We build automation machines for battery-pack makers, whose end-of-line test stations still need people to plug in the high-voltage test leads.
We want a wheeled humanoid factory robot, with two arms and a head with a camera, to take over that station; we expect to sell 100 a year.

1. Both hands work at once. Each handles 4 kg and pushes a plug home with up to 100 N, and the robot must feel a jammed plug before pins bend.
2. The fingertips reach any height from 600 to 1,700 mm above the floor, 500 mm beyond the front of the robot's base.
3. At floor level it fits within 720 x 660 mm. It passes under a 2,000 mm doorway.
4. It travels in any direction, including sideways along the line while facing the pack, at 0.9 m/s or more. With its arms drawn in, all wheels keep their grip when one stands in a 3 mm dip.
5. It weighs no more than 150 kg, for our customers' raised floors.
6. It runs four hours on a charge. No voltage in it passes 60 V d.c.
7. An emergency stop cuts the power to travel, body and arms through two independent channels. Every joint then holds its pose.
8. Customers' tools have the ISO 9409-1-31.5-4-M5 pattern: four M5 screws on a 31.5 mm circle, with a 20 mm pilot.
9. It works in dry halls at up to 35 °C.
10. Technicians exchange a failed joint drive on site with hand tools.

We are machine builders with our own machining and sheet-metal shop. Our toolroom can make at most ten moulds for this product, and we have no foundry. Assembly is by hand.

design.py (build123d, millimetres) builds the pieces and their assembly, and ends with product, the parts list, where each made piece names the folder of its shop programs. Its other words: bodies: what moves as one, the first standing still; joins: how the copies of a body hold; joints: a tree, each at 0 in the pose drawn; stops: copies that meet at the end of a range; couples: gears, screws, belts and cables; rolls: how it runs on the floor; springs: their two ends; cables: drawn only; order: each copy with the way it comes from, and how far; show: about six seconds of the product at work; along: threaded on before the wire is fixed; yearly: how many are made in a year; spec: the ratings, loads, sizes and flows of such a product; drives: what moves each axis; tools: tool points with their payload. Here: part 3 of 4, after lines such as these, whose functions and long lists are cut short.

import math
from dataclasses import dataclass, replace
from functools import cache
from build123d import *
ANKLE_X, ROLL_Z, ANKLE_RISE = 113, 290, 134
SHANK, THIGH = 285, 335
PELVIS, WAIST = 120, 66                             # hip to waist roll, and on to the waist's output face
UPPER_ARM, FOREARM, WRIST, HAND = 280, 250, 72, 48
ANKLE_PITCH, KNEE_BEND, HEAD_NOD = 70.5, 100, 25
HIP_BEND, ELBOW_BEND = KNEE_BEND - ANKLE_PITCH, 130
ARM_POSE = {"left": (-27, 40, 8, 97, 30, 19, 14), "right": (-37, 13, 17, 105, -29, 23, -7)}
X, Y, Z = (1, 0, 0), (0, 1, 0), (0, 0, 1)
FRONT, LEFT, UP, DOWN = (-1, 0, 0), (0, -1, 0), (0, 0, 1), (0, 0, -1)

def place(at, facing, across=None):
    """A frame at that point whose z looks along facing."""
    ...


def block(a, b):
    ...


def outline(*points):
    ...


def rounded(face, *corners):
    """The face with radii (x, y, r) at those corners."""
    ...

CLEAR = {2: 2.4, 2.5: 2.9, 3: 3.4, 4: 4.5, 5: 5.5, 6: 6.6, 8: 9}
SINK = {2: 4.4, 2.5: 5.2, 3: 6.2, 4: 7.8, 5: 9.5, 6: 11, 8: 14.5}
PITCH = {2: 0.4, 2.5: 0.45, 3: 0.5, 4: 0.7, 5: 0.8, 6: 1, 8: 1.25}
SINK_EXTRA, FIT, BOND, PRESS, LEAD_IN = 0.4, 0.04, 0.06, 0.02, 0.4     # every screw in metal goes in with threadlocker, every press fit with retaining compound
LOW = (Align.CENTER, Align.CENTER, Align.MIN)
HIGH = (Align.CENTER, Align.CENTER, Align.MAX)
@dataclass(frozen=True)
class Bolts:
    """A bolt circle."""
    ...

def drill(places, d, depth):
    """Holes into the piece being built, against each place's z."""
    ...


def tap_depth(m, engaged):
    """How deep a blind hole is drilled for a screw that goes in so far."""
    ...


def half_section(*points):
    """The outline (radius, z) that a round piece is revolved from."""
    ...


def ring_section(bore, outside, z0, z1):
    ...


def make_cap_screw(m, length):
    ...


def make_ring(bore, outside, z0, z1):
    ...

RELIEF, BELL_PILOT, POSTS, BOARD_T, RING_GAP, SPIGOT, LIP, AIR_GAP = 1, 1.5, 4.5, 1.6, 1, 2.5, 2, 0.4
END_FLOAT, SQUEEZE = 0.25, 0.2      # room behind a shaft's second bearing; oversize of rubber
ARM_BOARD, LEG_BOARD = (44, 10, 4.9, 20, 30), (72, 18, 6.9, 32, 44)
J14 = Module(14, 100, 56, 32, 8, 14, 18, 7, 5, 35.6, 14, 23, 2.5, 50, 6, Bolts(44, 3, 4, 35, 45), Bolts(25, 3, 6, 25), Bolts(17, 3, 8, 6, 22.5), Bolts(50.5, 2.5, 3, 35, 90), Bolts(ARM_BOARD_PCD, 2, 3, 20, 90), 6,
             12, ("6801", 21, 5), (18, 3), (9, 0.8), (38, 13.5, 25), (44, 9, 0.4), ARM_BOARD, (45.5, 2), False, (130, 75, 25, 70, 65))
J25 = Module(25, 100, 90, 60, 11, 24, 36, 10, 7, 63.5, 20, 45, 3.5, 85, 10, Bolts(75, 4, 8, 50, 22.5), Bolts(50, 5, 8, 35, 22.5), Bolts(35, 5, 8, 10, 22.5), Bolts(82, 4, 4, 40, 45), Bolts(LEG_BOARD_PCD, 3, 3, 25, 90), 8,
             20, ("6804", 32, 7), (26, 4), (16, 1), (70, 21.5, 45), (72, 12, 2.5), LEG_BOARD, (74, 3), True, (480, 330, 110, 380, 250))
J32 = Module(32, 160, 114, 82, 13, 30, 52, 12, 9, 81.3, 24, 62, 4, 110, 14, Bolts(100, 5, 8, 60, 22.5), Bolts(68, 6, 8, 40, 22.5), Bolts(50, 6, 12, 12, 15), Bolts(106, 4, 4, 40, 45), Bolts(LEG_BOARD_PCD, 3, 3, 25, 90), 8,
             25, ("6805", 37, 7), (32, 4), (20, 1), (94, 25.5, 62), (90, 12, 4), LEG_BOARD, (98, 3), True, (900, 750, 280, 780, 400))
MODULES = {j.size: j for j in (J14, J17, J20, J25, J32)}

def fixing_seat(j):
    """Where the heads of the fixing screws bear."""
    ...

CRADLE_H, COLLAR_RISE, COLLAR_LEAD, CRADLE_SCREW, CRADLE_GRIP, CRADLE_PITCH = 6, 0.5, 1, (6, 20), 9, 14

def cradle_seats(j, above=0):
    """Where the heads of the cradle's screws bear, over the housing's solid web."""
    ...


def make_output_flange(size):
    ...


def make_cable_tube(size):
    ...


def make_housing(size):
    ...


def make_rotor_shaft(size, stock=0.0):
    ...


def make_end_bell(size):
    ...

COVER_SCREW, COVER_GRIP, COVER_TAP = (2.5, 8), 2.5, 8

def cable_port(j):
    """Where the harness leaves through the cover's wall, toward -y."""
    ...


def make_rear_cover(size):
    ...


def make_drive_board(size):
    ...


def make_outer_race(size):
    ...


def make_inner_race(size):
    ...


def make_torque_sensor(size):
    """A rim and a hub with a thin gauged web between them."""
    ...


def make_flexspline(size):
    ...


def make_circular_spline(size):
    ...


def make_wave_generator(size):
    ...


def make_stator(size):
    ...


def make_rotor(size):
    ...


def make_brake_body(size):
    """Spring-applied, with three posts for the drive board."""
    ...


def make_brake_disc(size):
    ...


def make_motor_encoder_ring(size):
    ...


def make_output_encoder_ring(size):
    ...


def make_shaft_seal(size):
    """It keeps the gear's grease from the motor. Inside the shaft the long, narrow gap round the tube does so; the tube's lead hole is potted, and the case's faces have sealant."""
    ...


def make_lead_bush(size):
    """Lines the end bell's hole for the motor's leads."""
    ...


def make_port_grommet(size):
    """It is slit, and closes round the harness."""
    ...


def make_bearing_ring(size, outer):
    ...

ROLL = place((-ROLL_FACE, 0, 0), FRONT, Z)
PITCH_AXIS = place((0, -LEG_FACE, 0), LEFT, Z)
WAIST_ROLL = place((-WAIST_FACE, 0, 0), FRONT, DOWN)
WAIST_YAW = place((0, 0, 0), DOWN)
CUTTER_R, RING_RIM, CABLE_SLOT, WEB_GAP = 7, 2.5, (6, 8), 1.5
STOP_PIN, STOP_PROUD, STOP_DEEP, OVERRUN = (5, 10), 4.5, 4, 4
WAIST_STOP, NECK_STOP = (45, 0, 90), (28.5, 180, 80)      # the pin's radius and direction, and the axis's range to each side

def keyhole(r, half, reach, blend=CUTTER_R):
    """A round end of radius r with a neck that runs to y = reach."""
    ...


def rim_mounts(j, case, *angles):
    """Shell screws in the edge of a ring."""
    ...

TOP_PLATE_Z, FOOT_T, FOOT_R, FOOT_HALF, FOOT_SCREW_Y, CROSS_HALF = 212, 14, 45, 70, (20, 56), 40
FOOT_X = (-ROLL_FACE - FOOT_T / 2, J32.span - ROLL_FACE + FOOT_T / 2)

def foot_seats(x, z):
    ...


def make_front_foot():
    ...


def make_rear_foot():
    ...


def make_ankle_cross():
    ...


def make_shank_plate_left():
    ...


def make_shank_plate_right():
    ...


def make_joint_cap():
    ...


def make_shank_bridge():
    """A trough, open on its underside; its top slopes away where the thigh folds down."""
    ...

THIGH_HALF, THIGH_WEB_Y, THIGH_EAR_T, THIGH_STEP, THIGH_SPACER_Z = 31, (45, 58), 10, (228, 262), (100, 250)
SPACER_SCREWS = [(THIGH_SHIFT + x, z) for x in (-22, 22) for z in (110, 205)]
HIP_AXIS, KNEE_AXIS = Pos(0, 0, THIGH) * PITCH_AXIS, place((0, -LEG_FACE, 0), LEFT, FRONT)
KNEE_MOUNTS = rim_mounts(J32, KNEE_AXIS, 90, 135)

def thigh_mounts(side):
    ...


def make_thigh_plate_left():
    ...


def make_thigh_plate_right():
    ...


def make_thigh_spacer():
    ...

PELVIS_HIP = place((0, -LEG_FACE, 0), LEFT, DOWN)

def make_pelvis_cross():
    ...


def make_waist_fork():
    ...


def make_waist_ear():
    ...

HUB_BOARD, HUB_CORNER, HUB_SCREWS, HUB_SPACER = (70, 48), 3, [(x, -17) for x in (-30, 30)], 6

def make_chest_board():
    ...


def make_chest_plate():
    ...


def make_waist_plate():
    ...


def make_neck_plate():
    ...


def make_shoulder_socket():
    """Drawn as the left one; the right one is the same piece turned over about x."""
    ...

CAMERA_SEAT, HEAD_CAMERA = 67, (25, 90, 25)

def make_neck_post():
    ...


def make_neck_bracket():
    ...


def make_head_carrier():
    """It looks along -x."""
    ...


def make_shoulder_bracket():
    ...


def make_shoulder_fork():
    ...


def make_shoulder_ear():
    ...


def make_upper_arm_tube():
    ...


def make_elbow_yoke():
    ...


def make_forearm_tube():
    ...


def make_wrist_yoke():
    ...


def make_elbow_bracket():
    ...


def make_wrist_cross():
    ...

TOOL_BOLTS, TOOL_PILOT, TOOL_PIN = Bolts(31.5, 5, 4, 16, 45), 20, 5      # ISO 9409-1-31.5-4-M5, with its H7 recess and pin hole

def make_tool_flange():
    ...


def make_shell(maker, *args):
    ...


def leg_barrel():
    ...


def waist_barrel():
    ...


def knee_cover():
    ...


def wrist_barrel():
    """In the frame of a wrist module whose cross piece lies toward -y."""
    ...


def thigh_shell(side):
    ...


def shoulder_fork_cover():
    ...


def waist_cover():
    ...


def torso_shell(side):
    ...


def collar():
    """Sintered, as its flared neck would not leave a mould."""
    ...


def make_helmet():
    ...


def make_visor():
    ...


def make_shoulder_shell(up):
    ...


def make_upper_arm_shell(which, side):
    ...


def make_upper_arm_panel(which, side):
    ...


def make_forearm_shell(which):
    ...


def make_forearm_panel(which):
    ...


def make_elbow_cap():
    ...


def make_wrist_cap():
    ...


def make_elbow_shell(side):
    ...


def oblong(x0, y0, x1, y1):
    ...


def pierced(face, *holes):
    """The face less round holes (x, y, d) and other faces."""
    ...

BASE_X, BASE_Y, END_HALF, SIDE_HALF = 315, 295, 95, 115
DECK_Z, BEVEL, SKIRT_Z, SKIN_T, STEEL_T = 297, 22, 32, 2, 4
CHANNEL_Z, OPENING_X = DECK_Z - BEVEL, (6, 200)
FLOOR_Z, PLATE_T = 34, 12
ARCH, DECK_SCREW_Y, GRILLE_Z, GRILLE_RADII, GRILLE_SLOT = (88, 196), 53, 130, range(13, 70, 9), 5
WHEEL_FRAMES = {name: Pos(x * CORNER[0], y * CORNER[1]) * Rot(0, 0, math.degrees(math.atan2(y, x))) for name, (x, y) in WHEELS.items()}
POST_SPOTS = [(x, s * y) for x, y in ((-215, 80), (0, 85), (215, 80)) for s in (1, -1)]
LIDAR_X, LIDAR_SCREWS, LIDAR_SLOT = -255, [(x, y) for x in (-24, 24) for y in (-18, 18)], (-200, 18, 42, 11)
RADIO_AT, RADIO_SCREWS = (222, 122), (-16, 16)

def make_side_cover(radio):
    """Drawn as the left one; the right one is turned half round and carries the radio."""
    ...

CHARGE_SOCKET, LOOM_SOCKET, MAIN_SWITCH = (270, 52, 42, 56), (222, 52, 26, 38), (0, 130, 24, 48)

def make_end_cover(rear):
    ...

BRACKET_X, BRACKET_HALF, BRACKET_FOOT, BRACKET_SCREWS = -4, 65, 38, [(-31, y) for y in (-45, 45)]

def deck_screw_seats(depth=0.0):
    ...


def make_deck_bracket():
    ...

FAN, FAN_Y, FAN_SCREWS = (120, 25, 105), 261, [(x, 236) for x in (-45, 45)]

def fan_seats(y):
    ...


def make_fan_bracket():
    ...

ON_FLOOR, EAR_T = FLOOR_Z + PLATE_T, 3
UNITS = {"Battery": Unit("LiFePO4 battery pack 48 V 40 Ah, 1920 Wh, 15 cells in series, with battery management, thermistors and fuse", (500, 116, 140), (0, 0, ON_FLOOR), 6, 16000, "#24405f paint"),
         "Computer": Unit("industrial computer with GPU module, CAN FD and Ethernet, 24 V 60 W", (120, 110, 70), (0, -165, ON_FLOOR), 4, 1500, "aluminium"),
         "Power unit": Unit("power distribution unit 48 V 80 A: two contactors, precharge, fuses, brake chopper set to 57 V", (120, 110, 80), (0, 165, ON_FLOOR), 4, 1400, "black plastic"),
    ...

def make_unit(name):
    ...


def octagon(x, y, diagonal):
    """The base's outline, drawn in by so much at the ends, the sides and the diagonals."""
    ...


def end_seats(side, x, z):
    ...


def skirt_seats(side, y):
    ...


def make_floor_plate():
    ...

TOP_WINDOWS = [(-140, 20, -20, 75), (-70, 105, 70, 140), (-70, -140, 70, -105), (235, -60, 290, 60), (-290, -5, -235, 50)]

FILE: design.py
def top_plate_outline():
    windows = [rounded(oblong(*w), *[(w[i], w[k], 10) for i in (0, 2) for k in (1, 3)]) for w in TOP_WINDOWS]
    return pierced(octagon(SKIN_T, 4, 4), *windows)


def make_top_plate():
    with BuildPart() as plate:
        extrude(Plane.XY.offset(TOP_PLATE_Z) * top_plate_outline(), PLATE_T, dir=DOWN)
        drill([Pos(*p, TOP_PLATE_Z) for p in POST_SPOTS], CLEAR[8], PLATE_T)
        drill([p for x in FOOT_X for p in foot_seats(ANKLE_X + x, TOP_PLATE_Z - PLATE_T)], CLEAR[8], PLATE_T)
        drill([f * Pos(*p, TOP_PLATE_Z) for f in WHEEL_FRAMES.values() for p in BRACKET_SCREWS], 5, PLATE_T)
        drill([s for u in UNITS.values() if u.at[2] == TOP_PLATE_Z for s in u.seats(0)], 4, PLATE_T)
        drill([Pos(*p, TOP_PLATE_Z) for p in PROP_SPOTS], CLEAR[5], PLATE_T)
        drill([p for s in (1, -1) for p in end_seats(s, BASE_X - SKIN_T, TOP_PLATE_Z)], 4, tap_depth(4, 6))
    return plate.part


POST_R, POST_L = 11, TOP_PLATE_Z - PLATE_T - ON_FLOOR


PROP_R, PROP_L, PROP_SPOTS = 6, CHANNEL_Z - SKIN_T - TOP_PLATE_Z, [(-8, y) for y in (-58, 58)]


def make_channel_post():
    """Two of them carry the free end of the deck's channel."""
    with BuildPart() as post:
        Cylinder(PROP_R, PROP_L, align=LOW)
        drill([place((0, 0, 0), DOWN)], 5, tap_depth(5, 8))
    return post.part


def make_chassis_post():
    with BuildPart() as post:
        Cylinder(POST_R, POST_L, align=LOW)
        drill([Pos(0, 0, POST_L), place((0, 0, 0), DOWN)], 8, tap_depth(8, 13))
    return post.part


# ---- wheel units, each in its own frame: x outward from the diagonal face, y along it
WHEEL_R, WHEEL_X, ROLLER_R, ROLLER_T, ROLLERS, ROLLER_PIN, HUB_CAP_R = 100, 28, 19, 7.6, 44, 6, 60
ARM_X, PIVOT, SPRING_AT, ARM_Z, ARM_R, SWING = (-40, -16), (-75, 70), (-28, 75), (55, 67, 85), 45, (0, 6)
PIVOT_EAR, PIVOT_HALF, PIVOT_PIN, PIVOT_BUSH, PIVOT_PLAY, PIVOT_FLOOR = 10, 17, 12, 16, 0.15, 5
PIVOT_SCREWS = [(x, PIVOT[0] + s * 11) for x in (ARM_X[0] - PIVOT_EAR / 2, ARM_X[1] + PIVOT_EAR / 2) for s in (1, -1)]
SPRING, SPRING_POST_D = (3, 22, 6, 50, 52), 10      # wire, outside, active coils, fitted with the arm on its droop stop, free
DRIVE_BOLTS, HUB_BOLTS, DRIVE_SIZE, HUB_FACE = Bolts(70, 5, 4, 25, 45), Bolts(31.5, 5, 6, 50), (80, 110, 60, 44), -12
AXLE = place((0, 0, WHEEL_R), X)
HEEL_Y, TOE_Y = PIVOT[0] - 32, SPRING_AT[1] + 18


def stop_z(y, angle):
    """The height of a pad at y that meets the floor plate when the arm has swung so far."""
    return PIVOT[1] - (PIVOT[1] - ON_FLOOR - abs(y - PIVOT[0]) * math.sin(math.radians(abs(angle)))) / math.cos(math.radians(angle))


def make_swing_arm():
    z0, z1, z2 = ARM_Z
    heel, toe, side = stop_z(HEEL_Y, SWING[1]), stop_z(TOE_Y, SWING[0]), math.sqrt(ARM_R ** 2 - (WHEEL_R - z2) ** 2)
    edge = Wire.make_polygon([(-side, z2), (HEEL_Y, z2), (HEEL_Y, heel), (HEEL_Y + 5, heel), (HEEL_Y + 13, z0 - 1), (TOE_Y - 14, z0 - 1), (TOE_Y - 6, toe), (TOE_Y, toe), (TOE_Y, z1), (ARM_R, z1), (ARM_R, WHEEL_R)], close=False)
    face = Face(Wire([*edge.edges(), Edge.make_three_point_arc((ARM_R, WHEEL_R), (0, WHEEL_R + ARM_R), (-side, z2))]))
    with BuildPart() as arm:
        extrude(Plane.YZ.offset(ARM_X[0]) * rounded(face, (-side, z2, CUTTER_R), (ARM_R, z1, CUTTER_R), (HEEL_Y + 13, z0 - 1, CUTTER_R), (TOE_Y - 14, z0 - 1, CUTTER_R), (HEEL_Y, z2, 8)), ARM_X[1] - ARM_X[0], dir=X)
        face = AXLE * Pos(0, 0, ARM_X[1])
        drill([face], DRIVE_SIZE[2], ARM_X[1] - ARM_X[0])
        drill([face * p for p in DRIVE_BOLTS.on(0)], CLEAR[5], ARM_X[1] - ARM_X[0])
        drill([face * p for p in DRIVE_BOLTS.on(0)], SINK[5] - 0.5, 6)
        drill([place((ARM_X[1], *PIVOT), X)], PIVOT_BUSH, ARM_X[1] - ARM_X[0])
        drill([Pos(*SPRING_AT, z1)], SPRING_POST_D + 6, z1 - ON_FLOOR)
    return arm.part


def make_pivot_block():
    x0, x1, (y, z) = ARM_X[0] - PIVOT_EAR, ARM_X[1] + PIVOT_EAR, PIVOT
    with BuildPart() as pivot:
        extrude(Pos(0, y, z) * (Plane.YZ.offset(x0) * keyhole(PIVOT_HALF, PIVOT_HALF, ON_FLOOR - z)), x1 - x0, dir=X)
        add(block((ARM_X[0] - PIVOT_PLAY, y - 30, ON_FLOOR + PIVOT_FLOOR), (ARM_X[1] + PIVOT_PLAY, y + 30, z + 30)), mode=Mode.SUBTRACT)
        drill([place((x1, y, z), X)], PIVOT_PIN - 2 * PRESS, x1 - x0)
        drill([place((*p, ON_FLOOR), DOWN) for p in PIVOT_SCREWS], 6, tap_depth(6, 8))
    return pivot.part


SPRING_TOP, SPRING_CAP_T, SPRING_POST_WALL = ARM_Z[1] + SPRING[3], 10, 1.5


def make_spring_post():
    return make_ring(SPRING_POST_D - 2 * SPRING_POST_WALL, SPRING_POST_D, ON_FLOOR, SPRING_TOP - 3)


def make_spring_cap():
    r, pilot, c, z = SPRING[1] / 2 + 1, SPRING[1] / 2 - SPRING[0] - 0.5, LEAD_IN, SPRING_TOP - 3
    with BuildPart() as cap:
        revolve(half_section((CLEAR[6] / 2, z), (pilot - c, z), (pilot, z + c), (pilot, SPRING_TOP), (r, SPRING_TOP), (r, z + SPRING_CAP_T - c), (r - c, z + SPRING_CAP_T), (CLEAR[6] / 2, z + SPRING_CAP_T)), Axis.Z)
    return cap.part


def make_suspension_spring():
    return make_ring(SPRING[1] - 2 * SPRING[0], SPRING[1], 0, SPRING[3])


def make_dowel(d, length):
    with BuildPart() as pin:
        Cylinder(d / 2, length, align=LOW)
    return pin.part


def make_wheel_drive():
    """Along the axle; z as the wheel frame's x."""
    (d, length, pilot, out), z = DRIVE_SIZE, ARM_X[0]
    with BuildPart() as drive:
        revolve(half_section((0, z), (out / 2 + 0.1, z), (out / 2 + 0.1, z + 10), (pilot / 2 - FIT / 2, z + 10), (pilot / 2 - FIT / 2, z), (d / 2, z), (d / 2, z - 45), (d / 2 - 5, z - 48), (d / 2 - 5, z - length), (0, z - length)), Axis.Z)
        drill(DRIVE_BOLTS.on(z), DRIVE_BOLTS.m, 11)
    return drive.part


def make_wheel_drive_output():
    with BuildPart() as flange:
        revolve(half_section((0, ARM_X[0]), (DRIVE_SIZE[3] / 2, ARM_X[0]), (DRIVE_SIZE[3] / 2, HUB_FACE), (10, HUB_FACE), (10, HUB_FACE - 4), (0, HUB_FACE - 4)), Axis.Z)
        drill(HUB_BOLTS.on(HUB_FACE), HUB_BOLTS.m, 12)
    return flange.part


WEB_Z = (WHEEL_X - 4, WHEEL_X + 3)


def make_wheel_hub():
    r, pilot, c = DRIVE_SIZE[3] / 2, (20 - FIT) / 2, LEAD_IN
    with BuildPart() as hub:
        revolve(half_section((0, HUB_FACE - 3), (pilot - c, HUB_FACE - 3), (pilot, HUB_FACE - 3 + c), (pilot, HUB_FACE), (r, HUB_FACE), (r, WEB_Z[0]), (pilot, WEB_Z[0]), (pilot, WEB_Z[1] - c), (pilot - c, WEB_Z[1]), (0, WEB_Z[1])), Axis.Z)
        drill(HUB_BOLTS.on(WEB_Z[0]), CLEAR[5], WEB_Z[0] - HUB_FACE)
        drill([Pos(0, 0, WEB_Z[1])], 4, tap_depth(4, 8))
    return hub.part


def roller_places():
    return [Rot(0, 0, 360 * k / ROLLERS) * place((WHEEL_R - ROLLER_R, 0, WHEEL_X), Y) for k in range(ROLLERS)]


def make_wheel_core():
    """A dished disc with a spoke between each two rollers, and their pins."""
    rim, pitch = WHEEL_R - 2 * ROLLER_R - 1, WHEEL_R - ROLLER_R
    with BuildPart() as core:
        revolve(half_section((10, WEB_Z[0]), (rim - 5, WEB_Z[0]), (rim - 5, WHEEL_X - 15), (rim, WHEEL_X - 15), (rim, WHEEL_X + 15), (rim - 5, WHEEL_X + 15), (rim - 5, WEB_Z[1]), (10, WEB_Z[1])), Axis.Z)
        with BuildSketch(Plane.XY.offset(WHEEL_X - 8)):
            with PolarLocations(0, ROLLERS, 180 / ROLLERS):
                Polygon((rim - 1, -0.35), (pitch + 8, -2.2), (pitch + 8, 2.2), (rim - 1, 0.35), align=None)
        extrude(amount=16)
        with Locations(*roller_places()):
            Cylinder(ROLLER_PIN / 2, ROLLER_T + 2.4)
        drill(HUB_BOLTS.on(WEB_Z[1]), CLEAR[5], WEB_Z[1] - WEB_Z[0])
    return core.part


def make_wheel_roller():
    with BuildPart() as roller:
        revolve(ring_section(ROLLER_PIN + 0.05, 2 * ROLLER_R, -ROLLER_T / 2, ROLLER_T / 2), Axis.Z)
        fillet(roller.edges().filter_by(GeomType.CIRCLE).group_by(SortBy.RADIUS)[-1], 2.5)
    return roller.part


def make_hub_cap():
    z = WHEEL_X + 15
    with BuildPart() as cap:
        revolve(half_section((CLEAR[4] / 2, WEB_Z[1]), (7, WEB_Z[1]), (7, z + 0.4), (HUB_CAP_R, z + 0.4), (HUB_CAP_R, z + 2), (HUB_CAP_R - 3, z + 3.5), (SINK[4] / 2, z + 3.5), (SINK[4] / 2, WEB_Z[1] + 8), (CLEAR[4] / 2, WEB_Z[1] + 8)), Axis.Z)
    return cap.part


# ---- bought parts that show
def make_fan():
    size, depth, span = FAN
    with BuildPart() as fan:
        with BuildSketch():
            RectangleRounded(size, size, 6)
            Circle(size / 2 - 3, mode=Mode.SUBTRACT)
            Circle(21)
            with PolarLocations(0, 7):
                Polygon((15, -4), (size / 2 - 2, -12), (size / 2 - 2, 6), (15, 4), align=None)
            with GridLocations(span, span, 2, 2):
                Circle(CLEAR[4] / 2, mode=Mode.SUBTRACT)
        extrude(amount=depth)
    return fan.part


LIDAR = (65, 34, 60, 22)    # square, height of the body, height in all, radius of the window


def make_lidar():
    side, body, _, dome = LIDAR
    with BuildPart() as lidar:
        with BuildSketch():
            RectangleRounded(side - 8, side - 8, 12)
            with PolarLocations(0, 4), GridLocations(7, 1, 6, 1), Locations((0, side / 2 - 4)):
                Rectangle(2.5, 8)
        extrude(amount=body - 8)
        Cylinder(dome + 5, body, align=LOW)
        drill([place((*p, 0), DOWN) for p in LIDAR_SCREWS], 3, 8)
    return lidar.part


def make_lidar_window():
    _, body, height, dome = LIDAR
    with BuildPart() as window:
        revolve(Plane.XZ * rounded(oblong(0, body, dome, height), (dome, height, dome - 3)), Axis.Z)
    return window.part


RADIO = (52, 34, 30)


def make_radio():
    with BuildPart() as radio:
        Box(*RADIO, align=LOW)
        fillet(radio.edges().filter_by(Axis.Z), 4)
        with Locations(*[(x, -RADIO[1] / 2, RADIO[2] / 2) for x in (-16, -2)]):
            Box(8, 8, 9, mode=Mode.SUBTRACT)
        drill([place((x, 0, 0), DOWN) for x in RADIO_SCREWS], 3, 8)
    return radio.part


def make_antenna():
    with BuildPart() as antenna:
        Cylinder(5, 8, align=LOW)
        with Locations(Pos(0, 0, 6) * Rot(0, -26, 0)):
            Cone(4, 3, 68, align=LOW)
    return antenna.part


def make_panel_part(hole, span, proud, square):
    """A socket or switch that is screwed behind a sheet; z = 0 is the sheet's outer face."""
    with BuildPart() as part:
        with BuildSketch(Plane.XY.offset(-SKIN_T)):
            RectangleRounded(hole + 4, span + 10, 4)
        extrude(amount=-24)
        for size, z, mode in ((hole - 0.6, -SKIN_T, Mode.ADD), (hole - 7, proud / 2, Mode.SUBTRACT)):
            with BuildSketch(Plane.XY.offset(z)):
                RectangleRounded(size, size, 2) if square else Circle(size / 2)
            extrude(amount=proud - z, mode=mode)
        drill([Pos(0, s * span / 2, -SKIN_T) for s in (1, -1)], 3, 9)
    return part.part


def make_stop_button():
    with BuildPart() as button:
        revolve(Plane.XZ * rounded(outline((0, -32), (7, -32), (7, -14), (8, -14), (8, 0), (11, 0), (11, 7), (9, 7), (9, 10), (15, 12), (15, 20), (0, 20)), (15, 20, 4)), Axis.Z)
    return button.part


def make_stop_nut():
    with BuildPart() as nut:
        with BuildSketch():
            RegularPolygon(10, 6, major_radius=False)
            Circle(8, mode=Mode.SUBTRACT)
        extrude(amount=-4)
    return nut.part


def make_camera(size, screws):
    """It looks along z; its back, with two tapped holes, lies on z = 0."""
    length, height, depth = size
    with BuildPart() as camera:
        with BuildSketch():
            RectangleRounded(length, height, 5)
        extrude(amount=depth)
        drill([Pos(x * length, 0, depth) for x in (-0.3, 0, 0.3)], 9, 1.5)
        drill([place((x, 0, 0), DOWN) for x in screws], 3, 8)
    return camera.part


# ---- tools, in the frame of the tool flange's link
SENSOR_R, SENSOR_T, SENSOR_GRIP, GRIPPER_SCREWS = 31, 12, 7, [(x, y) for x in (-10, 10) for y in (-25.5, 25.5)]
GRIPPER, JAW, JAW_X, JAW_STROKE, FINGER = (72, 44, 68), (14, 26, 13), 24, 15, (44, 30, 6, 62)
PAD = (1.5, 28, 36)     # rubber on the fingers' inner faces
TOOL_Z, PINION_R, RACK_T = -HAND - SENSOR_T, 6, 4
GRIP_TURN = math.degrees(JAW_STROKE / PINION_R)
JAW_Z = TOOL_Z - GRIPPER[2] - 3
TOOL_CAMERA, TOOL_CAMERA_SCREWS, BRACKET_SPOTS = (66, 36, 22), (-20, 20), [(x, TOOL_Z - 20) for x in (6, 24)]
TOOL_CAMERA_AT = place((-28, -66, TOOL_Z - 12), (0, 2, -3), (0, -3, -2))


def make_force_sensor():
    with BuildPart() as sensor:
        revolve(half_section((5, 3 - HAND), (10 - FIT / 2, 3 - HAND), (10 - FIT / 2, -HAND), (SENSOR_R - 1, -HAND), (SENSOR_R, -HAND - 1), (SENSOR_R, TOOL_Z), (5, TOOL_Z)), Axis.Z)
        drill(TOOL_BOLTS.on(TOOL_Z, -1), CLEAR[5], SENSOR_T)
        drill(TOOL_BOLTS.on(TOOL_Z, -1), SINK[5], SENSOR_T - SENSOR_GRIP)
        drill([place((*p, TOOL_Z), DOWN) for p in GRIPPER_SCREWS], 3, 9)
    return sensor.part


def make_gripper():
    length, width, height = GRIPPER
    with BuildPart() as gripper:
        with Locations((0, 0, TOOL_Z)):
            Box(length, width, height, align=HIGH)
            chamfer(gripper.edges().filter_by(Axis.Z), 4)
            Cylinder(SENSOR_R, 3, align=HIGH)
        with Locations((0, 0, TOOL_Z - height)):
            Box(2 * JAW_X + JAW[0], JAW[1] + 0.1, JAW[2] - 2.95, align=LOW, mode=Mode.SUBTRACT)
        drill([Pos(*p, TOOL_Z) for p in GRIPPER_SCREWS], CLEAR[3], 3)
        drill([place((x, -width / 2, z), LEFT) for x, z in BRACKET_SPOTS], 3, 8)
    return gripper.part


def finger_seats(z):
    return [place((JAW_X, y, z), DOWN) for y in (-9, 9)]


def make_gripper_jaw():
    """A carriage with its rack."""
    top = JAW_Z + JAW[2]
    with BuildPart() as jaw:
        with Locations((JAW_X, 0, JAW_Z)):
            Box(JAW[0], JAW[1], JAW[2] - RACK_T - 0.5, align=LOW)
        add(block((-4, PINION_R + 0.1, top - RACK_T), (JAW_X + JAW[0] / 2, JAW[1] / 2, top)))
        add(block((JAW_X - JAW[0] / 2, PINION_R + 0.1, JAW_Z + 1), (JAW_X + JAW[0] / 2, JAW[1] / 2, top)))
        drill(finger_seats(JAW_Z), 3, 8)
    return jaw.part


def make_gripper_pinion():
    with BuildPart() as pinion:
        with Locations((0, 0, JAW_Z + JAW[2])):
            Cylinder(PINION_R, RACK_T, align=HIGH)
    return pinion.part


def make_finger():
    x1, width, t, length = FINGER
    x0 = JAW_X - JAW[0] / 2
    profile = outline((x0, JAW_Z), (x1, JAW_Z), (x1, JAW_Z - length + 3), (x1 - 3, JAW_Z - length), (x1 - t, JAW_Z - length), (x1 - t, JAW_Z - t), (x0, JAW_Z - t))
    with BuildPart() as finger:
        extrude(Plane.XZ.offset(-width / 2) * rounded(profile, (x1 - t, JAW_Z - t, 6.5), (x1, JAW_Z, 7)), width, dir=LEFT)
        drill(finger_seats(JAW_Z - t), CLEAR[3], t)
    return finger.part


def make_finger_pad():
    x1, _, t, length = FINGER
    with BuildPart() as pad:
        with BuildSketch(Plane.YZ.offset(x1 - t)):
            with Locations((0, JAW_Z - length + 1 + PAD[2] / 2)):
                RectangleRounded(PAD[1], PAD[2], 3)
        extrude(amount=-PAD[0])
    return pad.part


def make_camera_bracket():
    y, z, reach = -GRIPPER[1] / 2, TOOL_Z - 20, TOOL_CAMERA[1] / 2 + 4.5
    cheek = TOOL_CAMERA_AT.position.X + reach - 4
    with BuildPart() as bracket:
        add(block((cheek, y - 4, z - 8), (30, y, z + 8)))
        add(TOOL_CAMERA_AT * block((-28, -reach, -4), (28, 9, 0)))
        with BuildSketch(Plane.YZ.offset(cheek)):
            Polygon((y - 2, z - 8), (y - 2, z + 8), *[tuple((TOOL_CAMERA_AT * Pos(u, 0, -2)).position)[1:] for u in (-16, 8)], align=None)
        extrude(amount=4, dir=X)
        drill([place((x, y - 4, h), LEFT) for x, h in BRACKET_SPOTS], CLEAR[3], 4)
        drill([TOOL_CAMERA_AT * Pos(x, 0, 0) for x in TOOL_CAMERA_SCREWS], CLEAR[3], 4)
    return bracket.part


@cache
def make_button_screw(m, length):
    """ISO 7380."""
    r, height = 0.95 * m, 0.55 * m
    with BuildPart() as screw:
        crown = Edge.make_three_point_arc((r, 0, 0.15 * height), (0.74 * r, 0, 0.66 * height), (0.4 * r, 0, height))
        revolve(Face(Wire([crown, *Wire.make_polygon([crown @ 1, (0, 0, height), (0, 0, -length), (m / 2, 0, -length), (m / 2, 0, 0), (r, 0, 0), crown @ 0], close=False).edges()])), Axis.Z)
        with BuildSketch(Plane.XY.offset(height)):
            RegularPolygon(0.31 * m, 6, major_radius=False)
        extrude(amount=-0.3 * m, mode=Mode.SUBTRACT)
    return screw.part


def make_tapping_screw(d, length):
    with BuildPart() as screw:
        Cylinder(0.9 * d, 0.72 * d, align=LOW)
        Cylinder(d / 2, length, align=HIGH)
    return screw.part


# ---------------------------------------------------------------- the parts book: pieces, their copies, bodies, joins and order
pieces, makers, places, modules, bodies = {}, {}, {}, {}, {"base": []}
joins, joints, couples, drives, order = [], [], [], [], []
ALU, ALU_HARD, SHEET = "aluminium 6061-T6", "aluminium 7075-T6", "aluminium 5052-H32"
SILVER, GREY, DARK, BLACK, ANODISED = "#aeb1b8 paint", "#555a60 paint", "#3a3d45 paint", "#23252e paint", "#202226 anodised aluminium"


def made(name, maker, material, finish, *args):
    pieces[name] = {"folder": name.lower().replace(" ", "_"), "material": material, "finish": finish}
    makers[name] = (maker, args)


def bought(name, sold_as, maker, *args, **words):
    pieces[name] = {"bought": sold_as, **words}
    makers[name] = (maker, args)


def put(name, at, body):
    """One more copy of the piece; gives its name."""
    places.setdefault(name, []).append(at)
    copy = f"{name}-{len(places[name])}"
    bodies.setdefault(body, []).append(copy)
    return copy


def screws(m, length, seats, body):
    name = f"Screw M{m}x{length}"
    bought(name, f"ISO4762 M{m}x{length}", make_cap_screw, m, length, finish="blackened steel")
    return [put(name, seat, body) for seat in seats]


def copies(name):
    maker, args = makers[name]
    shape = maker(*args)
    return [at * shape for at in places[name]]


def point(frame, *xyz):
    return [round(v, 3) for v in (frame * Pos(*xyz)).position]


def way(frame, *xyz):
    return [round(v, 6) for v in (frame * Pos(*xyz)).position - frame.position]


def step(what, frame=None, toward=(0, 0, 1), travel=30):
    """A step of the order: what comes in from that side of the frame."""
    what = [what] if isinstance(what, str) else list(what)
    return {"put": what, "from": way(frame, *toward), "travel": travel} if frame is not None else {"put": what}


def screw_in(m, length, frame, seats, body):
    """Screws that all go in from one side, as a step."""
    return step(screws(m, length, [frame * seat for seat in seats], body), frame * seats[0], travel=length + 2)


def tapped(bolts, z0, z1):
    return [{"male": False, "d": bolts.m, "pitch": PITCH[bolts.m], "from": [x, y, z0], "to": [x, y, z1]} for x, y in bolts.points()]


for n, j in MODULES.items():
    race, gear, sensor, motor, brake = j.grams
    made(f"Housing {n}", make_housing, ALU_HARD, ANODISED, n)
    made(f"Output flange {n}", make_output_flange, ALU_HARD, "aluminium", n)
    made(f"End bell {n}", make_end_bell, ALU, "aluminium", n)
    made(f"Rear cover {n}", make_rear_cover, ALU, ANODISED, n)
    made(f"Rotor shaft {n}", make_rotor_shaft, "alloy steel 42CrMo4", "steel", n)
    made(f"Cable tube {n}", make_cable_tube, ALU, "aluminium", n)
    sold = f"crossed roller bearing {j.race_bore} x {j.od} with mounting holes, sealed"
    bought(f"Output bearing outer ring {n}", sold, make_outer_race, n, material="steel", finish="blackened steel", grams=round(0.8 * race))
    bought(f"Output bearing inner ring {n}", sold, make_inner_race, n, material="steel", finish="steel", grams=round(0.2 * race))
    sold = f"strain wave gear size {n}, {j.ratio}:1, high-torque component set"     # ordered with a bored wave generator and the hub's holes as drawn
    bought(f"Circular spline {n}", sold, make_circular_spline, n, material="steel", finish="steel", grams=round(0.52 * gear))
    bought(f"Flexspline {n}", sold, make_flexspline, n, material="steel", finish="steel", grams=round(0.1 * gear))
    bought(f"Wave generator {n}", sold, make_wave_generator, n, material="steel", finish="steel", grams=round(0.38 * gear))
    bought(f"Torque sensor {n}", f"joint torque sensor, {j.flange_d} mm, strain gauge bridge", make_torque_sensor, n, material="steel", finish="steel", grams=sensor,
           threads=tapped(j.output, j.z_race, j.z_sensor + 0.4) + tapped(j.cup_bolts, j.z_sensor, j.z_race))
    sold = f"frameless servo motor {j.stator[0]} x {j.stator[1]}, 48 V, with thermistor"
    bought(f"Stator {n}", sold, make_stator, n, material="steel", finish="copper", grams=round(0.72 * motor))
    bought(f"Rotor {n}", sold, make_rotor, n, material="steel", finish="steel", grams=round(0.28 * motor))
    sold = f"spring-applied holding brake {j.brake[2]} N m, 48 V"
    bought(f"Brake {n}", sold, make_brake_body, n, material="steel", finish="zinc steel", grams=round(0.88 * brake))
    bought(f"Brake disc {n}", sold, make_brake_disc, n, material="steel", finish="#6b4a2f plastic", grams=round(0.12 * brake))
    bought(f"Motor encoder ring {n}", f"magnetic encoder ring {j.shaft_d} x {j.board[4]}", make_motor_encoder_ring, n, material="steel", finish="blackened steel", grams=round(j.board[4] ** 2 / 120))
    bought(f"Output encoder ring {n}", f"magnetic encoder ring {j.tube[0]} x {j.board[3]}", make_output_encoder_ring, n, material="steel", finish="blackened steel", grams=round(j.board[3] ** 2 / 180))
    bought(f"Shaft seal {n}", f"lip seal G {j.shaft_d} x {j.seal[0]} x {j.seal[1]}", make_shaft_seal, n, material="rubber NBR", finish="black rubber", grams=round(j.shaft_d / 10))
    bought(f"Bearing {j.bearing[0]} outer ring", f"BEARING {j.bearing[0]}", make_bearing_ring, n, True)     # ordered with C3 clearance, since both rings are pressed
    bought(f"Bearing {j.bearing[0]} inner ring", f"BEARING {j.bearing[0]}", make_bearing_ring, n, False)

for kind, j in (("Arm", J14), ("Leg", J32)):
    bought(f"{kind} lead bush", f"insulating bush for a {CLEAR[j.lead_way.m]} hole", make_lead_bush, j.size, material="silicone", finish="black rubber", grams=0.05)
    bought(f"{kind} port grommet", f"split grommet for a {j.board[2] + 2} hole", make_port_grommet, j.size, material="rubber NBR", finish="black rubber", grams=0.2)
made("Arm drive board", make_drive_board, "FR4", "green plastic", 14)
made("Leg drive board", make_drive_board, "FR4", "green plastic", 32)
made("Chest board", make_chest_board, "FR4", "green plastic")


def bearing(j, at, outer_body, inner_body):
    return [put(f"Bearing {j.bearing[0]} outer ring", at, outer_body), put(f"Bearing {j.bearing[0]} inner ring", at, inner_body)]


def with_idler(name, j, cover, case, case_body, out_body, seat):
    """The second bearing is pressed onto the stub of the bare cover, which stands on an anvil inside it; gives the group. seat: the piece that goes on over it, as the next copy of its name."""
    outer, inner = bearing(j, case * Pos(0, 0, END_FLOAT - j.span - j.bearing[2]), out_body, case_body)
    joins.extend([[inner, cover, "press"], [outer, f"{seat}-{len(places.get(seat, [])) + 1}", "press"]])
    group(f"{name} idler", step(cover), step([outer, inner], case, DOWN, 10))
    return f"@{name} idler"


def build_module(name, j, case, out, case_body, out_body, idler_seat):
    """A joint module, built on the bench as the group "@name". case and out: the frames of its fixed and its turning side."""
    n, rotor_body, reach = j.size, f"{name} rotor", -j.z_cover + 10
    housing, outer, spline, stator, seal, bell, brake, cover = (put(f"{p} {n}", case, case_body) for p in ("Housing", "Output bearing outer ring", "Circular spline", "Stator", "Shaft seal", "End bell", "Brake", "Rear cover"))
    flange, inner, sensor, cup, tube, slow = (put(f"{p} {n}", out, out_body) for p in ("Output flange", "Output bearing inner ring", "Torque sensor", "Flexspline", "Cable tube", "Output encoder ring"))
    shaft, rotor, cam, disc, fast = (put(f"{p} {n}", case, rotor_body) for p in ("Rotor shaft", "Rotor", "Wave generator", "Brake disc", "Motor encoder ring"))
    front, rear = (bearing(j, case * Pos(0, 0, z), case_body, rotor_body) for z in (j.z_web, j.z_brake + 1))
    kind, port = "Arm" if j.board == ARM_BOARD else "Leg", case * cable_port(j)
    board, bush = put(f"{kind} drive board", case * Pos(0, 0, j.z_board) * Rot(180, 0, 0), case_body), put(f"{kind} lead bush", case * j.lead_way.on(j.z_brake)[0], case_body)
    grommet = put(f"{kind} port grommet", port, case_body)
    # the brake's disc floats on a splined hub, and it is the hub that is bonded
    joins.extend([[stator, housing, "glue"], [rotor, shaft, "glue"], [disc, shaft, "glue"], [fast, shaft, "glue"], [tube, flange, "glue"], [slow, tube, "glue"],
                  [cam, shaft, "press"], [seal, housing, "press"], [front[0], housing, "press"], [front[1], shaft, "press"], [rear[1], shaft, "press"], [rear[0], bell, "press"],
                  [bush, bell, "press"], [grommet, cover, "press"]])
    order.append({"group": f"{name} rotor", "steps": [step(shaft), step(rotor, case, DOWN, reach), step(rear, case, DOWN, reach)]})
    order.append({"group": f"{name} gear", "steps": [step([outer, inner]), step(flange, case, UP), step(sensor, case, DOWN), step(cup, case, DOWN),
                                                     screw_in(j.cup_bolts.m, j.cup_bolts.length, out, j.cup_bolts.on(j.z_sensor - j.boss_t, -1), out_body), step(tube, case, DOWN, reach), step(spline, case, DOWN, reach)]})
    lid = with_idler(name, j, cover, case, case_body, out_body, idler_seat) if idler_seat else cover
    # while the rotor is pressed in, a sleeve backs the front bearing's inner ring through the seal's empty bore; the seal follows over a fitting cone, its greased lip toward the gear
    order.append({"group": name, "steps": [step(housing), step(front, case, DOWN, reach), step(stator, case, DOWN, reach), step(f"@{name} rotor", case, DOWN, reach), step(seal, case, UP), step(cam, case, UP), step(bell, case, DOWN, reach), step(bush, case, DOWN),
                                           step([brake, disc], case, DOWN, reach), step(fast, case, DOWN), step(f"@{name} gear", case, UP, reach), step(slow, case, DOWN), step(board, case, DOWN),
                                           screw_in(j.board_bolts.m, j.board_bolts.length, case, j.board_bolts.on(j.z_board - BOARD_T, -1), case_body), step(lid, case, DOWN), step(grommet, port, UP, 10),
                                           screw_in(j.cover_bolts.m, j.cover_bolts.length, case, j.cover_bolts.on(j.z_cover, -1), case_body)]})
    return stator, rotor, cam, cup


@dataclass
class Link:
    body: str
    frame: Location


def turned_about(axis, angle):
    return Location((0, 0, 0), axis, angle)


def add_axis(name, j, parent, home, axis, pose, limits, body, mount, case_on_parent, rated, peak, speed, flip=0, idler_seat=None):
    """A driven axis with its module; gives the new link and the frames of the module's case and output.
    home: the new link's frame on its parent, at an angle of 0. mount: the module's output face in the new link. flip: the link is fitted turned by so much. idler_seat: the second ear of a forked link."""
    child = Link(body, parent.frame * home * turned_about(axis, pose + flip))
    sides = [(parent.body, parent.frame * home * mount), (body, child.frame * mount)]
    (case_body, case), (out_body, out) = sides if case_on_parent else sides[::-1]
    stator, rotor, cam, cup = build_module(name, j, case, out, case_body, out_body, idler_seat)
    along, modules[name] = way(child.frame, *axis), (j, Link(case_body, case), Link(out_body, out))
    joints.append({"name": name, "type": "hinge", "on": parent.body, "moves": body, "at": point(case, 0, 0, -j.flange_t), "axis": along, "range": [limits[0] - pose, limits[1] - pose]})
    joints.append({"name": f"{name} rotor", "type": "hinge", "on": case_body, "moves": f"{name} rotor", "at": point(case, 0, 0, j.z_web), "axis": along})
    couples.append({"follows": f"{name} rotor", "drive": name, "ratio": -j.ratio if case_on_parent else j.ratio, "between": [cam, cup], "unit": True})
    drives.append({"joint": name, "by": [stator, rotor], "rated": rated, "peak": peak, "speed": speed, "brake": True})
    return child, case, out


def fix_module(j, case, body):
    return screw_in(j.fixing.m, j.fixing.length, case, j.fixing.on(fixing_seat(j)), body)


def fix_cradle(j, case, body):
    return screw_in(*CRADLE_SCREW, case, cradle_seats(j), body)


def fix_output(j, out, body):
    return screw_in(j.output.m, j.output.length, out, j.output.on(j.grip), body)


def fit(name, frame, body, toward=None, travel=30, at=None):
    """One piece, put on from that side of its frame."""
    copy = put(name, frame if at is None else frame * at, body)
    return step(copy, frame if toward else None, toward or UP, travel)


def screw_each(m, length, frame, seats, body, name=None, sunk=2):
    """Screws that each go in along their own seat."""
    return [step([put(name, frame * s, body)] if name else screws(m, length, [frame * s], body), frame * s, travel=length + sunk) for s in seats]


def button_screws(m, length, frame, seats, body="base"):
    name = f"Button screw M{m}x{length}"
    bought(name, f"ISO7380 M{m}x{length}", make_button_screw, m, length, finish="blackened steel")
    return screw_each(m, length, frame, seats, body, name)


def shell_on(name, link, toward, mounts, travel=70, at=None):
    return [fit(name, link.frame, link.body, toward, travel, at), *screw_each(*COVER_SCREW, link.frame, [m * Pos(0, 0, COVER_GRIP) for m in mounts], link.body, sunk=0.3 * travel)]


def group(name, *steps):
    order.append({"group": name, "steps": list(steps)})


def module_in(name, j, case, body):
    """The module goes into its ring from behind, and is screwed from the front."""
    return [step(f"@{name}", case, DOWN, 12), fix_module(j, case, body)]


def holes(m, spots, way_in, depth):
    return [{"male": False, "d": m, "pitch": PITCH[m], "from": list(p), "to": [a + depth * b for a, b in zip(p, way_in)]} for p in spots]


NYLON, ABS, STEEL, RAW = "PA12", "ABS", "mild steel S235", "aluminium"
for name, maker, material, finish, *args in [
        ("Floor plate", make_floor_plate, STEEL, BLACK), ("Top plate", make_top_plate, ALU, ANODISED), ("Chassis post", make_chassis_post, ALU, RAW), ("Deck bracket", make_deck_bracket, STEEL, BLACK),
        ("Fan bracket", make_fan_bracket, STEEL, BLACK), ("Left base cover", make_side_cover, SHEET, GREY, False), ("Right base cover", make_side_cover, SHEET, GREY, True),
        ("Front base cover", make_end_cover, SHEET, GREY, False), ("Rear base cover", make_end_cover, SHEET, GREY, True), ("Swing arm", make_swing_arm, ALU, ANODISED), ("Pivot block", make_pivot_block, ALU, ANODISED),
        ("Spring post", make_spring_post, STEEL, "blackened steel"), ("Spring cap", make_spring_cap, "steel C45", "blackened steel"), ("Suspension spring", make_suspension_spring, "spring steel", "blackened steel"), ("Wheel hub", make_wheel_hub, ALU, ANODISED), ("Hub cap", make_hub_cap, NYLON, DARK),
        ("Front foot", make_front_foot, ALU_HARD, ANODISED), ("Rear foot", make_rear_foot, ALU_HARD, ANODISED), ("Ankle cross", make_ankle_cross, ALU_HARD, ANODISED), ("Leg barrel", make_shell, ABS, GREY, leg_barrel),
        ("Left shank plate", make_shank_plate_left, ALU_HARD, GREY), ("Right shank plate", make_shank_plate_right, ALU_HARD, GREY), ("Shank bridge", make_shank_bridge, ALU, GREY), ("Joint cap", make_joint_cap, ALU, "#59626a paint"),
        ("Left thigh plate", make_thigh_plate_left, ALU_HARD, ANODISED), ("Right thigh plate", make_thigh_plate_right, ALU_HARD, ANODISED), ("Thigh spacer", make_thigh_spacer, ALU, RAW), ("Knee cover", make_shell, NYLON, GREY, knee_cover),
        ("Left thigh shell", make_shell, ABS, GREY, thigh_shell, -1), ("Right thigh shell", make_shell, ABS, GREY, thigh_shell, 1), ("Pelvis cross", make_pelvis_cross, ALU_HARD, ANODISED), ("Waist barrel", make_shell, NYLON, BLACK, waist_barrel),
        ("Waist fork", make_waist_fork, ALU_HARD, ANODISED), ("Waist ear", make_waist_ear, ALU_HARD, ANODISED), ("Waist cover", make_shell, ABS, BLACK, waist_cover), ("Waist plate", make_waist_plate, ALU, RAW),
        ("Chest plate", make_chest_plate, ALU, RAW), ("Shoulder socket", make_shoulder_socket, ALU, ANODISED), ("Neck plate", make_neck_plate, ALU, RAW), ("Chest shell", make_shell, ABS, "#6c7077 paint", torso_shell, -1),
        ("Back shell", make_shell, ABS, "#6c7077 paint", torso_shell, 1), ("Collar", make_shell, NYLON, DARK, collar), ("Neck post", make_neck_post, ALU, ANODISED), ("Neck bracket", make_neck_bracket, ALU, ANODISED),
        ("Head carrier", make_head_carrier, ALU, ANODISED), ("Helmet", make_helmet, NYLON, DARK), ("Visor", make_visor, NYLON, "#101219 paint"),
        ("Shoulder bracket", make_shoulder_bracket, ALU_HARD, ANODISED), ("Upper shoulder shell", make_shoulder_shell, NYLON, "#8d9198 paint", 1), ("Lower shoulder shell", make_shoulder_shell, NYLON, "#8d9198 paint", -1),
        ("Shoulder fork", make_shoulder_fork, ALU_HARD, ANODISED), ("Shoulder ear", make_shoulder_ear, ALU_HARD, ANODISED), ("Shoulder fork cover", make_shell, ABS, "#8d9198 paint", shoulder_fork_cover),
        ("Upper arm tube", make_upper_arm_tube, ALU, ANODISED), ("Elbow yoke", make_elbow_yoke, ALU_HARD, ANODISED), ("Elbow cap", make_elbow_cap, NYLON, SILVER), ("Elbow bracket", make_elbow_bracket, ALU_HARD, ANODISED),
        ("Elbow shell A", make_elbow_shell, NYLON, DARK, -1), ("Elbow shell B", make_elbow_shell, NYLON, DARK, 1), ("Forearm tube", make_forearm_tube, ALU, ANODISED), ("Wrist yoke", make_wrist_yoke, ALU_HARD, ANODISED),
        ("Inner forearm shell", make_forearm_shell, NYLON, DARK, 0), ("Outer forearm shell", make_forearm_shell, NYLON, DARK, 1), ("Forearm panel A", make_forearm_panel, NYLON, SILVER, 0), ("Forearm panel B", make_forearm_panel, NYLON, SILVER, 1),
        ("Wrist cap", make_wrist_cap, NYLON, DARK), ("Wrist cross", make_wrist_cross, ALU_HARD, ANODISED), ("Wrist barrel", make_shell, ABS, DARK, wrist_barrel), ("Tool flange", make_tool_flange, ALU_HARD, ANODISED),
        ("Channel post", make_channel_post, ALU, RAW), ("Finger", make_finger, ALU, "#e4e6e6 paint"), ("Camera bracket", make_camera_bracket, NYLON, "#e4e6e6 paint")]:
    made(name, maker, material, finish, *args)
for side in ARM_POSE:
    for which, (shell, panel) in enumerate((("rear", "outer"), ("front", "inner"))):
        made(f"{side.title()} upper arm {shell} shell", make_upper_arm_shell, NYLON, GREY, which, side)
        made(f"{side.title()} upper arm {panel} panel", make_upper_arm_panel, NYLON, SILVER, which, side)

for name, unit in UNITS.items():
    bought(name, unit.sold_as, make_unit, name, material="aluminium", finish=unit.finish, grams=unit.grams)
sold = "planetary gear servo wheel drive 48 V 200 W, 25:1, with encoder, brake and driver"
bought("Wheel drive", sold, make_wheel_drive, material="steel", finish="black paint", grams=1900, threads=tapped(DRIVE_BOLTS, ARM_X[0], ARM_X[0] - 11))
bought("Wheel drive output", sold, make_wheel_drive_output, material="steel", finish="steel", grams=300, threads=tapped(HUB_BOLTS, HUB_FACE, HUB_FACE - 12))
sold = "single-row omni wheel 200 mm, polyurethane rollers, 80 kg"
bought("Omni wheel", sold, make_wheel_core, material="aluminium", finish=BLACK, grams=620)
bought("Omni wheel roller", sold, make_wheel_roller, material="TPU", finish="#9b9b9b plastic", grams=10)
bought("Pivot pin", f"ISO2338 {PIVOT_PIN}x45", make_dowel, PIVOT_PIN, 45)
bought("Pivot bush", "sintered bronze bush 12 x 16 x 24", make_ring, PIVOT_PIN + 0.05, PIVOT_BUSH + 2 * PRESS, 0, ARM_X[1] - ARM_X[0], material="sintered bronze", finish="bronze", grams=15)
bought("Stop pin", f"hardened dowel pin {STOP_PIN[0]} x {STOP_PIN[1]}, ISO 8734", make_dowel, *STOP_PIN, material="steel", finish="steel", grams=1.5)
bought("Finger pad", "self-adhesive grip pad 28 x 36 x 1.5", make_finger_pad, material="rubber NBR", finish="#b9bcbc rubber", grams=2)
bought("Board spacer", "nylon spacer 3.2 x 6 x 6", make_ring, 3.2, 6, -HUB_SPACER, 0, material="PA6", finish="white plastic", grams=0.15)
bought("Fan", "fan 120 x 25, 24 V 3 W", make_fan, material="PBT-GF30", finish="black plastic", grams=150)
sold = "360 degree lidar scanner 65 x 65 x 60, 12 V 6.5 W"
bought("Lidar", sold, make_lidar, material="aluminium", finish=RAW, grams=230, threads=holes(3, [(*p, 0) for p in LIDAR_SCREWS], UP, 8))
bought("Lidar window", sold, make_lidar_window, material="PC", finish="#15181d plastic", grams=35)
sold = "wireless client with antenna, 12 V 3 W"
bought("Radio", sold, make_radio, material="ABS", finish="white plastic", grams=70, threads=holes(3, [(x, 0, 0) for x in RADIO_SCREWS], UP, 8))
bought("Radio antenna", sold, make_antenna, material="ABS", finish="black plastic", grams=10)
for name, sold, (_, _, hole, span), proud, finish in (("Charging socket", "charging socket 60 V 30 A", CHARGE_SOCKET, 8, "#e08a4a plastic"), ("Loom socket", "circular socket for the tool looms, 24 V and data", LOOM_SOCKET, 12, "#3c3f78 plastic"),
                                                      ("Main switch", "battery main switch 60 V 100 A", MAIN_SWITCH, 10, "#b3261e plastic")):
    bought(name, sold, make_panel_part, hole, span, proud, name == "Charging socket", material="PA6", finish=finish, grams=70, threads=holes(3, [(0, s * span / 2, -SKIN_T) for s in (1, -1)], DOWN, 9))
sold = "emergency stop button 16 mm, two normally closed contacts, 24 V"
bought("Stop button", sold, make_stop_button, material="PA6", finish="#c8201e plastic", grams=22, threads=[{"male": True, "d": 16, "pitch": 1, "from": [0, 0, 0], "to": [0, 0, -14]}])
bought("Stop button nut", "panel nut M16 x 1", make_stop_nut, material="PA6", finish="black plastic", grams=2, threads=[{"male": False, "d": 16, "pitch": 1, "from": [0, 0, 0], "to": [0, 0, -4]}])
bought("Head camera", "stereo depth camera 90 x 25 x 25, 5 V", make_camera, (HEAD_CAMERA[1], HEAD_CAMERA[2], HEAD_CAMERA[0]), (-22.5, 22.5), material="aluminium", finish="black paint", grams=75, threads=holes(3, [(x, 0, 0) for x in (-22.5, 22.5)], UP, 8))
bought("Tool camera", "short-range depth camera 66 x 36 x 22, 5 V", make_camera, TOOL_CAMERA, TOOL_CAMERA_SCREWS, material="aluminium", finish="white paint", grams=70, threads=holes(3, [(x, 0, 0) for x in TOOL_CAMERA_SCREWS], UP, 8))
bought("Force sensor", "six-axis force sensor, 200 N and 8 N m, 48 V, CAN FD", make_force_sensor, material="aluminium", finish=RAW, grams=120, threads=holes(3, [(*p, TOOL_Z) for p in GRIPPER_SCREWS], UP, 9))
sold = "servo gripper, parallel jaws on a rack and pinion, 24 V 20 W, 140 N, with encoder and brake"
bought("Gripper", sold, make_gripper, material="aluminium", finish="#33343a paint", grams=620, threads=holes(3, [(x, -GRIPPER[1] / 2, z) for x, z in BRACKET_SPOTS], Y, 8))
bought("Gripper pinion", sold, make_gripper_pinion, material="steel", finish="steel", grams=3)
bought("Gripper jaw", sold, make_gripper_jaw, material="steel", finish="steel", grams=30, threads=holes(3, [s.position for s in finger_seats(JAW_Z)], UP, 8))
bought("Shell screw", "TAPPING 2.5x9.5", make_tapping_screw, 2.5, 9.5, finish="blackened steel")

# ---------------------------------------------------------------- chassis and wheels
WORLD = Location()
base = Link("base", WORLD)
stops, springs, tools, tyres = [], [], [], []
chassis = [fit("Floor plate", WORLD, "base"), step([put("Chassis post", Pos(*p, ON_FLOOR), "base") for p in POST_SPOTS], WORLD), screw_in(8, 25, WORLD, [place((*p, FLOOR_Z), DOWN) for p in POST_SPOTS], "base")]
for name, frame in WHEEL_FRAMES.items():
    arm_body, wheel_body, axle, pivot = f"{name} swing arm", f"{name} wheel", frame * AXLE, frame * place((ARM_X[0], *PIVOT), X)
    arm, bush, case = put("Swing arm", frame, arm_body), put("Pivot bush", pivot, arm_body), put("Wheel drive", axle, arm_body)
    stand, pin, output = put("Pivot block", frame, "base"), put("Pivot pin", pivot * Pos(0, 0, -PIVOT_EAR - 0.5), "base"), put("Wheel drive output", axle, wheel_body)
    spring, rollers = put("Suspension spring", frame * Pos(*SPRING_AT, ARM_Z[1]), "base"), [put("Omni wheel roller", axle * p, wheel_body) for p in roller_places()]
    joins += [[bush, arm, "press"], [pin, stand, "press"]]
    group(name, step(arm), step(bush, frame, X), step([case, output], frame, FRONT, 40), screw_in(5, DRIVE_BOLTS.length, axle, DRIVE_BOLTS.on(ARM_X[1] - 6), arm_body), step(stand, frame, DOWN, 45), step(pin, frame, X, 50))
    chassis += [step(f"@{name}", frame, UP, 60), screw_in(6, 20, frame, [place((*p, FLOOR_Z), DOWN) for p in PIVOT_SCREWS], "base"), fit("Spring post", frame, "base", UP, 30, Pos(*SPRING_AT)), step(spring, frame, UP, 55),
                fit("Spring cap", frame, "base", UP, 10, Pos(*SPRING_AT)), screw_in(6, 90, frame, [Pos(*SPRING_AT, SPRING_TOP - 3 + SPRING_CAP_T)], "base"), fit("Wheel hub", axle, wheel_body, UP), step([put("Omni wheel", axle, wheel_body), *rollers], axle, UP, 40),
                screw_in(5, HUB_BOLTS.length, axle, HUB_BOLTS.on(WEB_Z[1]), wheel_body), fit("Hub cap", axle, wheel_body, UP), screw_in(4, 16, axle, [Pos(0, 0, WEB_Z[1] + 8)], wheel_body)]
    joints += [{"name": f"{name} suspension", "type": "hinge", "on": "base", "moves": arm_body, "at": point(pivot, 0, 0, 12), "axis": way(frame, *X), "range": list(SWING)},
               {"name": wheel_body, "type": "hinge", "on": arm_body, "moves": wheel_body, "at": point(axle, 0, 0, ARM_X[0] + 5), "axis": way(frame, *X)}]
    stops += [{"joint": f"{name} suspension", "at": angle, "between": [arm, "Floor plate-1"]} for angle in SWING]
    springs.append({"copy": spring, "from": [arm_body, point(frame, *SPRING_AT, ARM_Z[1])], "to": ["base", point(frame, *SPRING_AT, SPRING_TOP)]})
    drives.append({"joint": wheel_body, "by": [case, output], "rated": 14, "peak": 25, "speed": 600, "brake": True})
    tyres.append([wheel_body, *rollers])


def units_on(z):
    return [s for name, u in UNITS.items() if u.at[2] == z for s in (fit(name, WORLD, "base", UP, 160, Pos(*u.at)), screw_in(u.m, 12, WORLD, u.seats(EAR_T), "base"))]


chassis += units_on(ON_FLOOR)
for turn in (Rot(0, 0, 0), Rot(0, 0, 180)):
    chassis += [fit("Fan bracket", turn, "base", UP), screw_in(4, 12, turn, [Pos(*p, ON_FLOOR + STEEL_T) for p in FAN_SCREWS], "base"),
                fit("Fan", turn, "base", Y, at=place((0, FAN_Y, GRILLE_Z), Y)), screw_in(4, 30, turn, fan_seats(FAN_Y + FAN[1]), "base")]

# ---------------------------------------------------------------- the column
# The controller keeps the centre of mass inside the wheels: leaning far enough to load the ankle with about 400 N m would lift the rear ones.
ankle, roll_case, roll_out = add_axis("ankle roll", J32, base, Pos(ANKLE_X, 0, ROLL_Z), X, 0, (-15, 15), "ankle", ROLL, False, 178, 484, 45, idler_seat="Rear foot")
shank, ankle_case, ankle_out = add_axis("ankle pitch", J32, ankle, Pos(0, 0, ANKLE_RISE), LEFT, ANKLE_PITCH, (0, 80), "shank", PITCH_AXIS, True, 178, 484, 60, idler_seat="Right shank plate")
thigh, knee_case, knee_out = add_axis("knee", J32, shank, Pos(0, 0, SHANK), Y, KNEE_BEND, (0, 145), "thigh", KNEE_AXIS, False, 178, 484, 60, idler_seat="Right shank plate")
pelvis, hip_case, hip_out = add_axis("hip", J32, thigh, Pos(0, 0, THIGH), LEFT, HIP_BEND, (-30, 90), "pelvis", PELVIS_HIP, False, 178, 484, 60, idler_seat="Right thigh plate")
waist, sway_case, sway_out = add_axis("waist roll", J25, pelvis, Pos(0, 0, PELVIS), X, 0, (-25, 25), "waist", WAIST_ROLL, True, 80, 150, 90, idler_seat="Waist ear")
torso, yaw_case, yaw_out = add_axis("waist yaw", J25, waist, Pos(0, 0, WAIST), Z, 0, (-WAIST_STOP[2], WAIST_STOP[2]), "torso", WAIST_YAW, False, 80, 150, 120)

group("top plate", fit("Top plate", WORLD, "base"), step([put("Channel post", Pos(*p, TOP_PLATE_Z), "base") for p in PROP_SPOTS], WORLD),
      screw_in(5, 20, WORLD, [place((*p, TOP_PLATE_Z - PLATE_T), DOWN) for p in PROP_SPOTS], "base"))
group("ankle", fit("Ankle cross", ankle.frame, "ankle"), *module_in("ankle roll", J32, roll_case, "ankle"), fix_cradle(J32, roll_case, "ankle"), *module_in("ankle pitch", J32, ankle_case, "ankle"),
      *shell_on("Leg barrel", Link("ankle", ankle_case), DOWN, rim_mounts(J32, Location(), 90, -90), 140),
      fit("Front foot", ankle.frame, "base", FRONT), fix_output(J32, roll_out, "base"), fit("Rear foot", ankle.frame, "base", X),
      step("@top plate", WORLD, DOWN), screw_in(8, 25, WORLD, [p for x in FOOT_X for p in foot_seats(ANKLE_X + x, TOP_PLATE_Z - PLATE_T)], "base"))
chassis += [step("@ankle", WORLD, UP, 40), screw_in(8, 25, WORLD, [Pos(*p, TOP_PLATE_Z) for p in POST_SPOTS], "base"), *units_on(TOP_PLATE_Z)]
for frame in WHEEL_FRAMES.values():
    chassis += [fit("Deck bracket", frame, "base", UP), screw_in(5, 12, frame, [Pos(*p, TOP_PLATE_Z + STEEL_T) for p in BRACKET_SCREWS], "base")]

HALF_TURN, lidar_at, radio_at = Rot(0, 0, 180), Pos(LIDAR_X, 0, CHANNEL_Z), Pos(*RADIO_AT, DECK_Z)
group("front cover", fit("Front base cover", HALF_TURN, "base"), step([put("Lidar", lidar_at, "base"), put("Lidar window", lidar_at, "base")], WORLD), screw_in(3, 8, lidar_at, [place((*p, -SKIN_T), DOWN) for p in LIDAR_SCREWS], "base"))
panel_parts = [("Charging socket", Pos(*CHARGE_SOCKET[:2], CHANNEL_Z), CHARGE_SOCKET[3]), ("Loom socket", Pos(*LOOM_SOCKET[:2], CHANNEL_Z), LOOM_SOCKET[3]), ("Main switch", place((BASE_X, *MAIN_SWITCH[:2]), X, Z), MAIN_SWITCH[3])]
group("rear cover", fit("Rear base cover", WORLD, "base"), *[s for name, at, span in panel_parts for s in (fit(name, at, "base", DOWN, 16), *button_screws(3, 8, at, [Pos(0, k * span / 2) for k in (1, -1)]))])
group("right cover", fit("Right base cover", HALF_TURN, "base"), step([put("Radio", radio_at, "base"), put("Radio antenna", radio_at * Pos(18, 4, RADIO[2]), "base")], WORLD),
      screw_in(3, 8, radio_at, [place((x, 0, -SKIN_T), DOWN) for x in RADIO_SCREWS], "base"))

chassis += [step("@front cover", WORLD, FRONT, 80), *button_screws(4, 8, WORLD, end_seats(-1, BASE_X, None)), step("@rear cover", WORLD, X, 130), *button_screws(4, 8, WORLD, end_seats(1, BASE_X, None)),
            fit("Left base cover", WORLD, "base", UP, 270), step("@right cover", WORLD, UP, 270), *button_screws(4, 8, WORLD, skirt_seats(1, BASE_Y) + skirt_seats(-1, BASE_Y)),
            *[s for frame in WHEEL_FRAMES.values() for s in button_screws(4, 6, frame, deck_screw_seats())]]

group("pelvis", fit("Pelvis cross", pelvis.frame, "pelvis"), *module_in("waist roll", J25, sway_case, "pelvis"), fix_cradle(J25, sway_case, "pelvis"), *module_in("hip", J32, hip_case, "pelvis"),
      *shell_on("Leg barrel", Link("pelvis", hip_case), DOWN, rim_mounts(J32, Location(), 90, -90), 140), *shell_on("Waist barrel", Link("pelvis", sway_case), DOWN, rim_mounts(J25, Location(), 90, -90), 130))


def spacer_screws(side):
    return screw_in(6, 20, thigh.frame, [place((x, side * (THIGH_WEB_Y[1] - 6), z), (0, side, 0)) for x, z in SPACER_SCREWS], "thigh")


group("thigh", fit("Left thigh plate", thigh.frame, "thigh"), *module_in("knee", J32, knee_case, "thigh"), *shell_on("Knee cover", thigh, Y, KNEE_MOUNTS, 140), fit("Thigh spacer", thigh.frame, "thigh", Y), spacer_screws(-1),
      step("@pelvis", thigh.frame, Y, 12), fix_output(J32, hip_out, "thigh"), fit("Right thigh plate", thigh.frame, "thigh", Y), spacer_screws(1),
      *shell_on("Left thigh shell", thigh, LEFT, thigh_mounts(-1), 100), *shell_on("Right thigh shell", thigh, Y, thigh_mounts(1), 100))
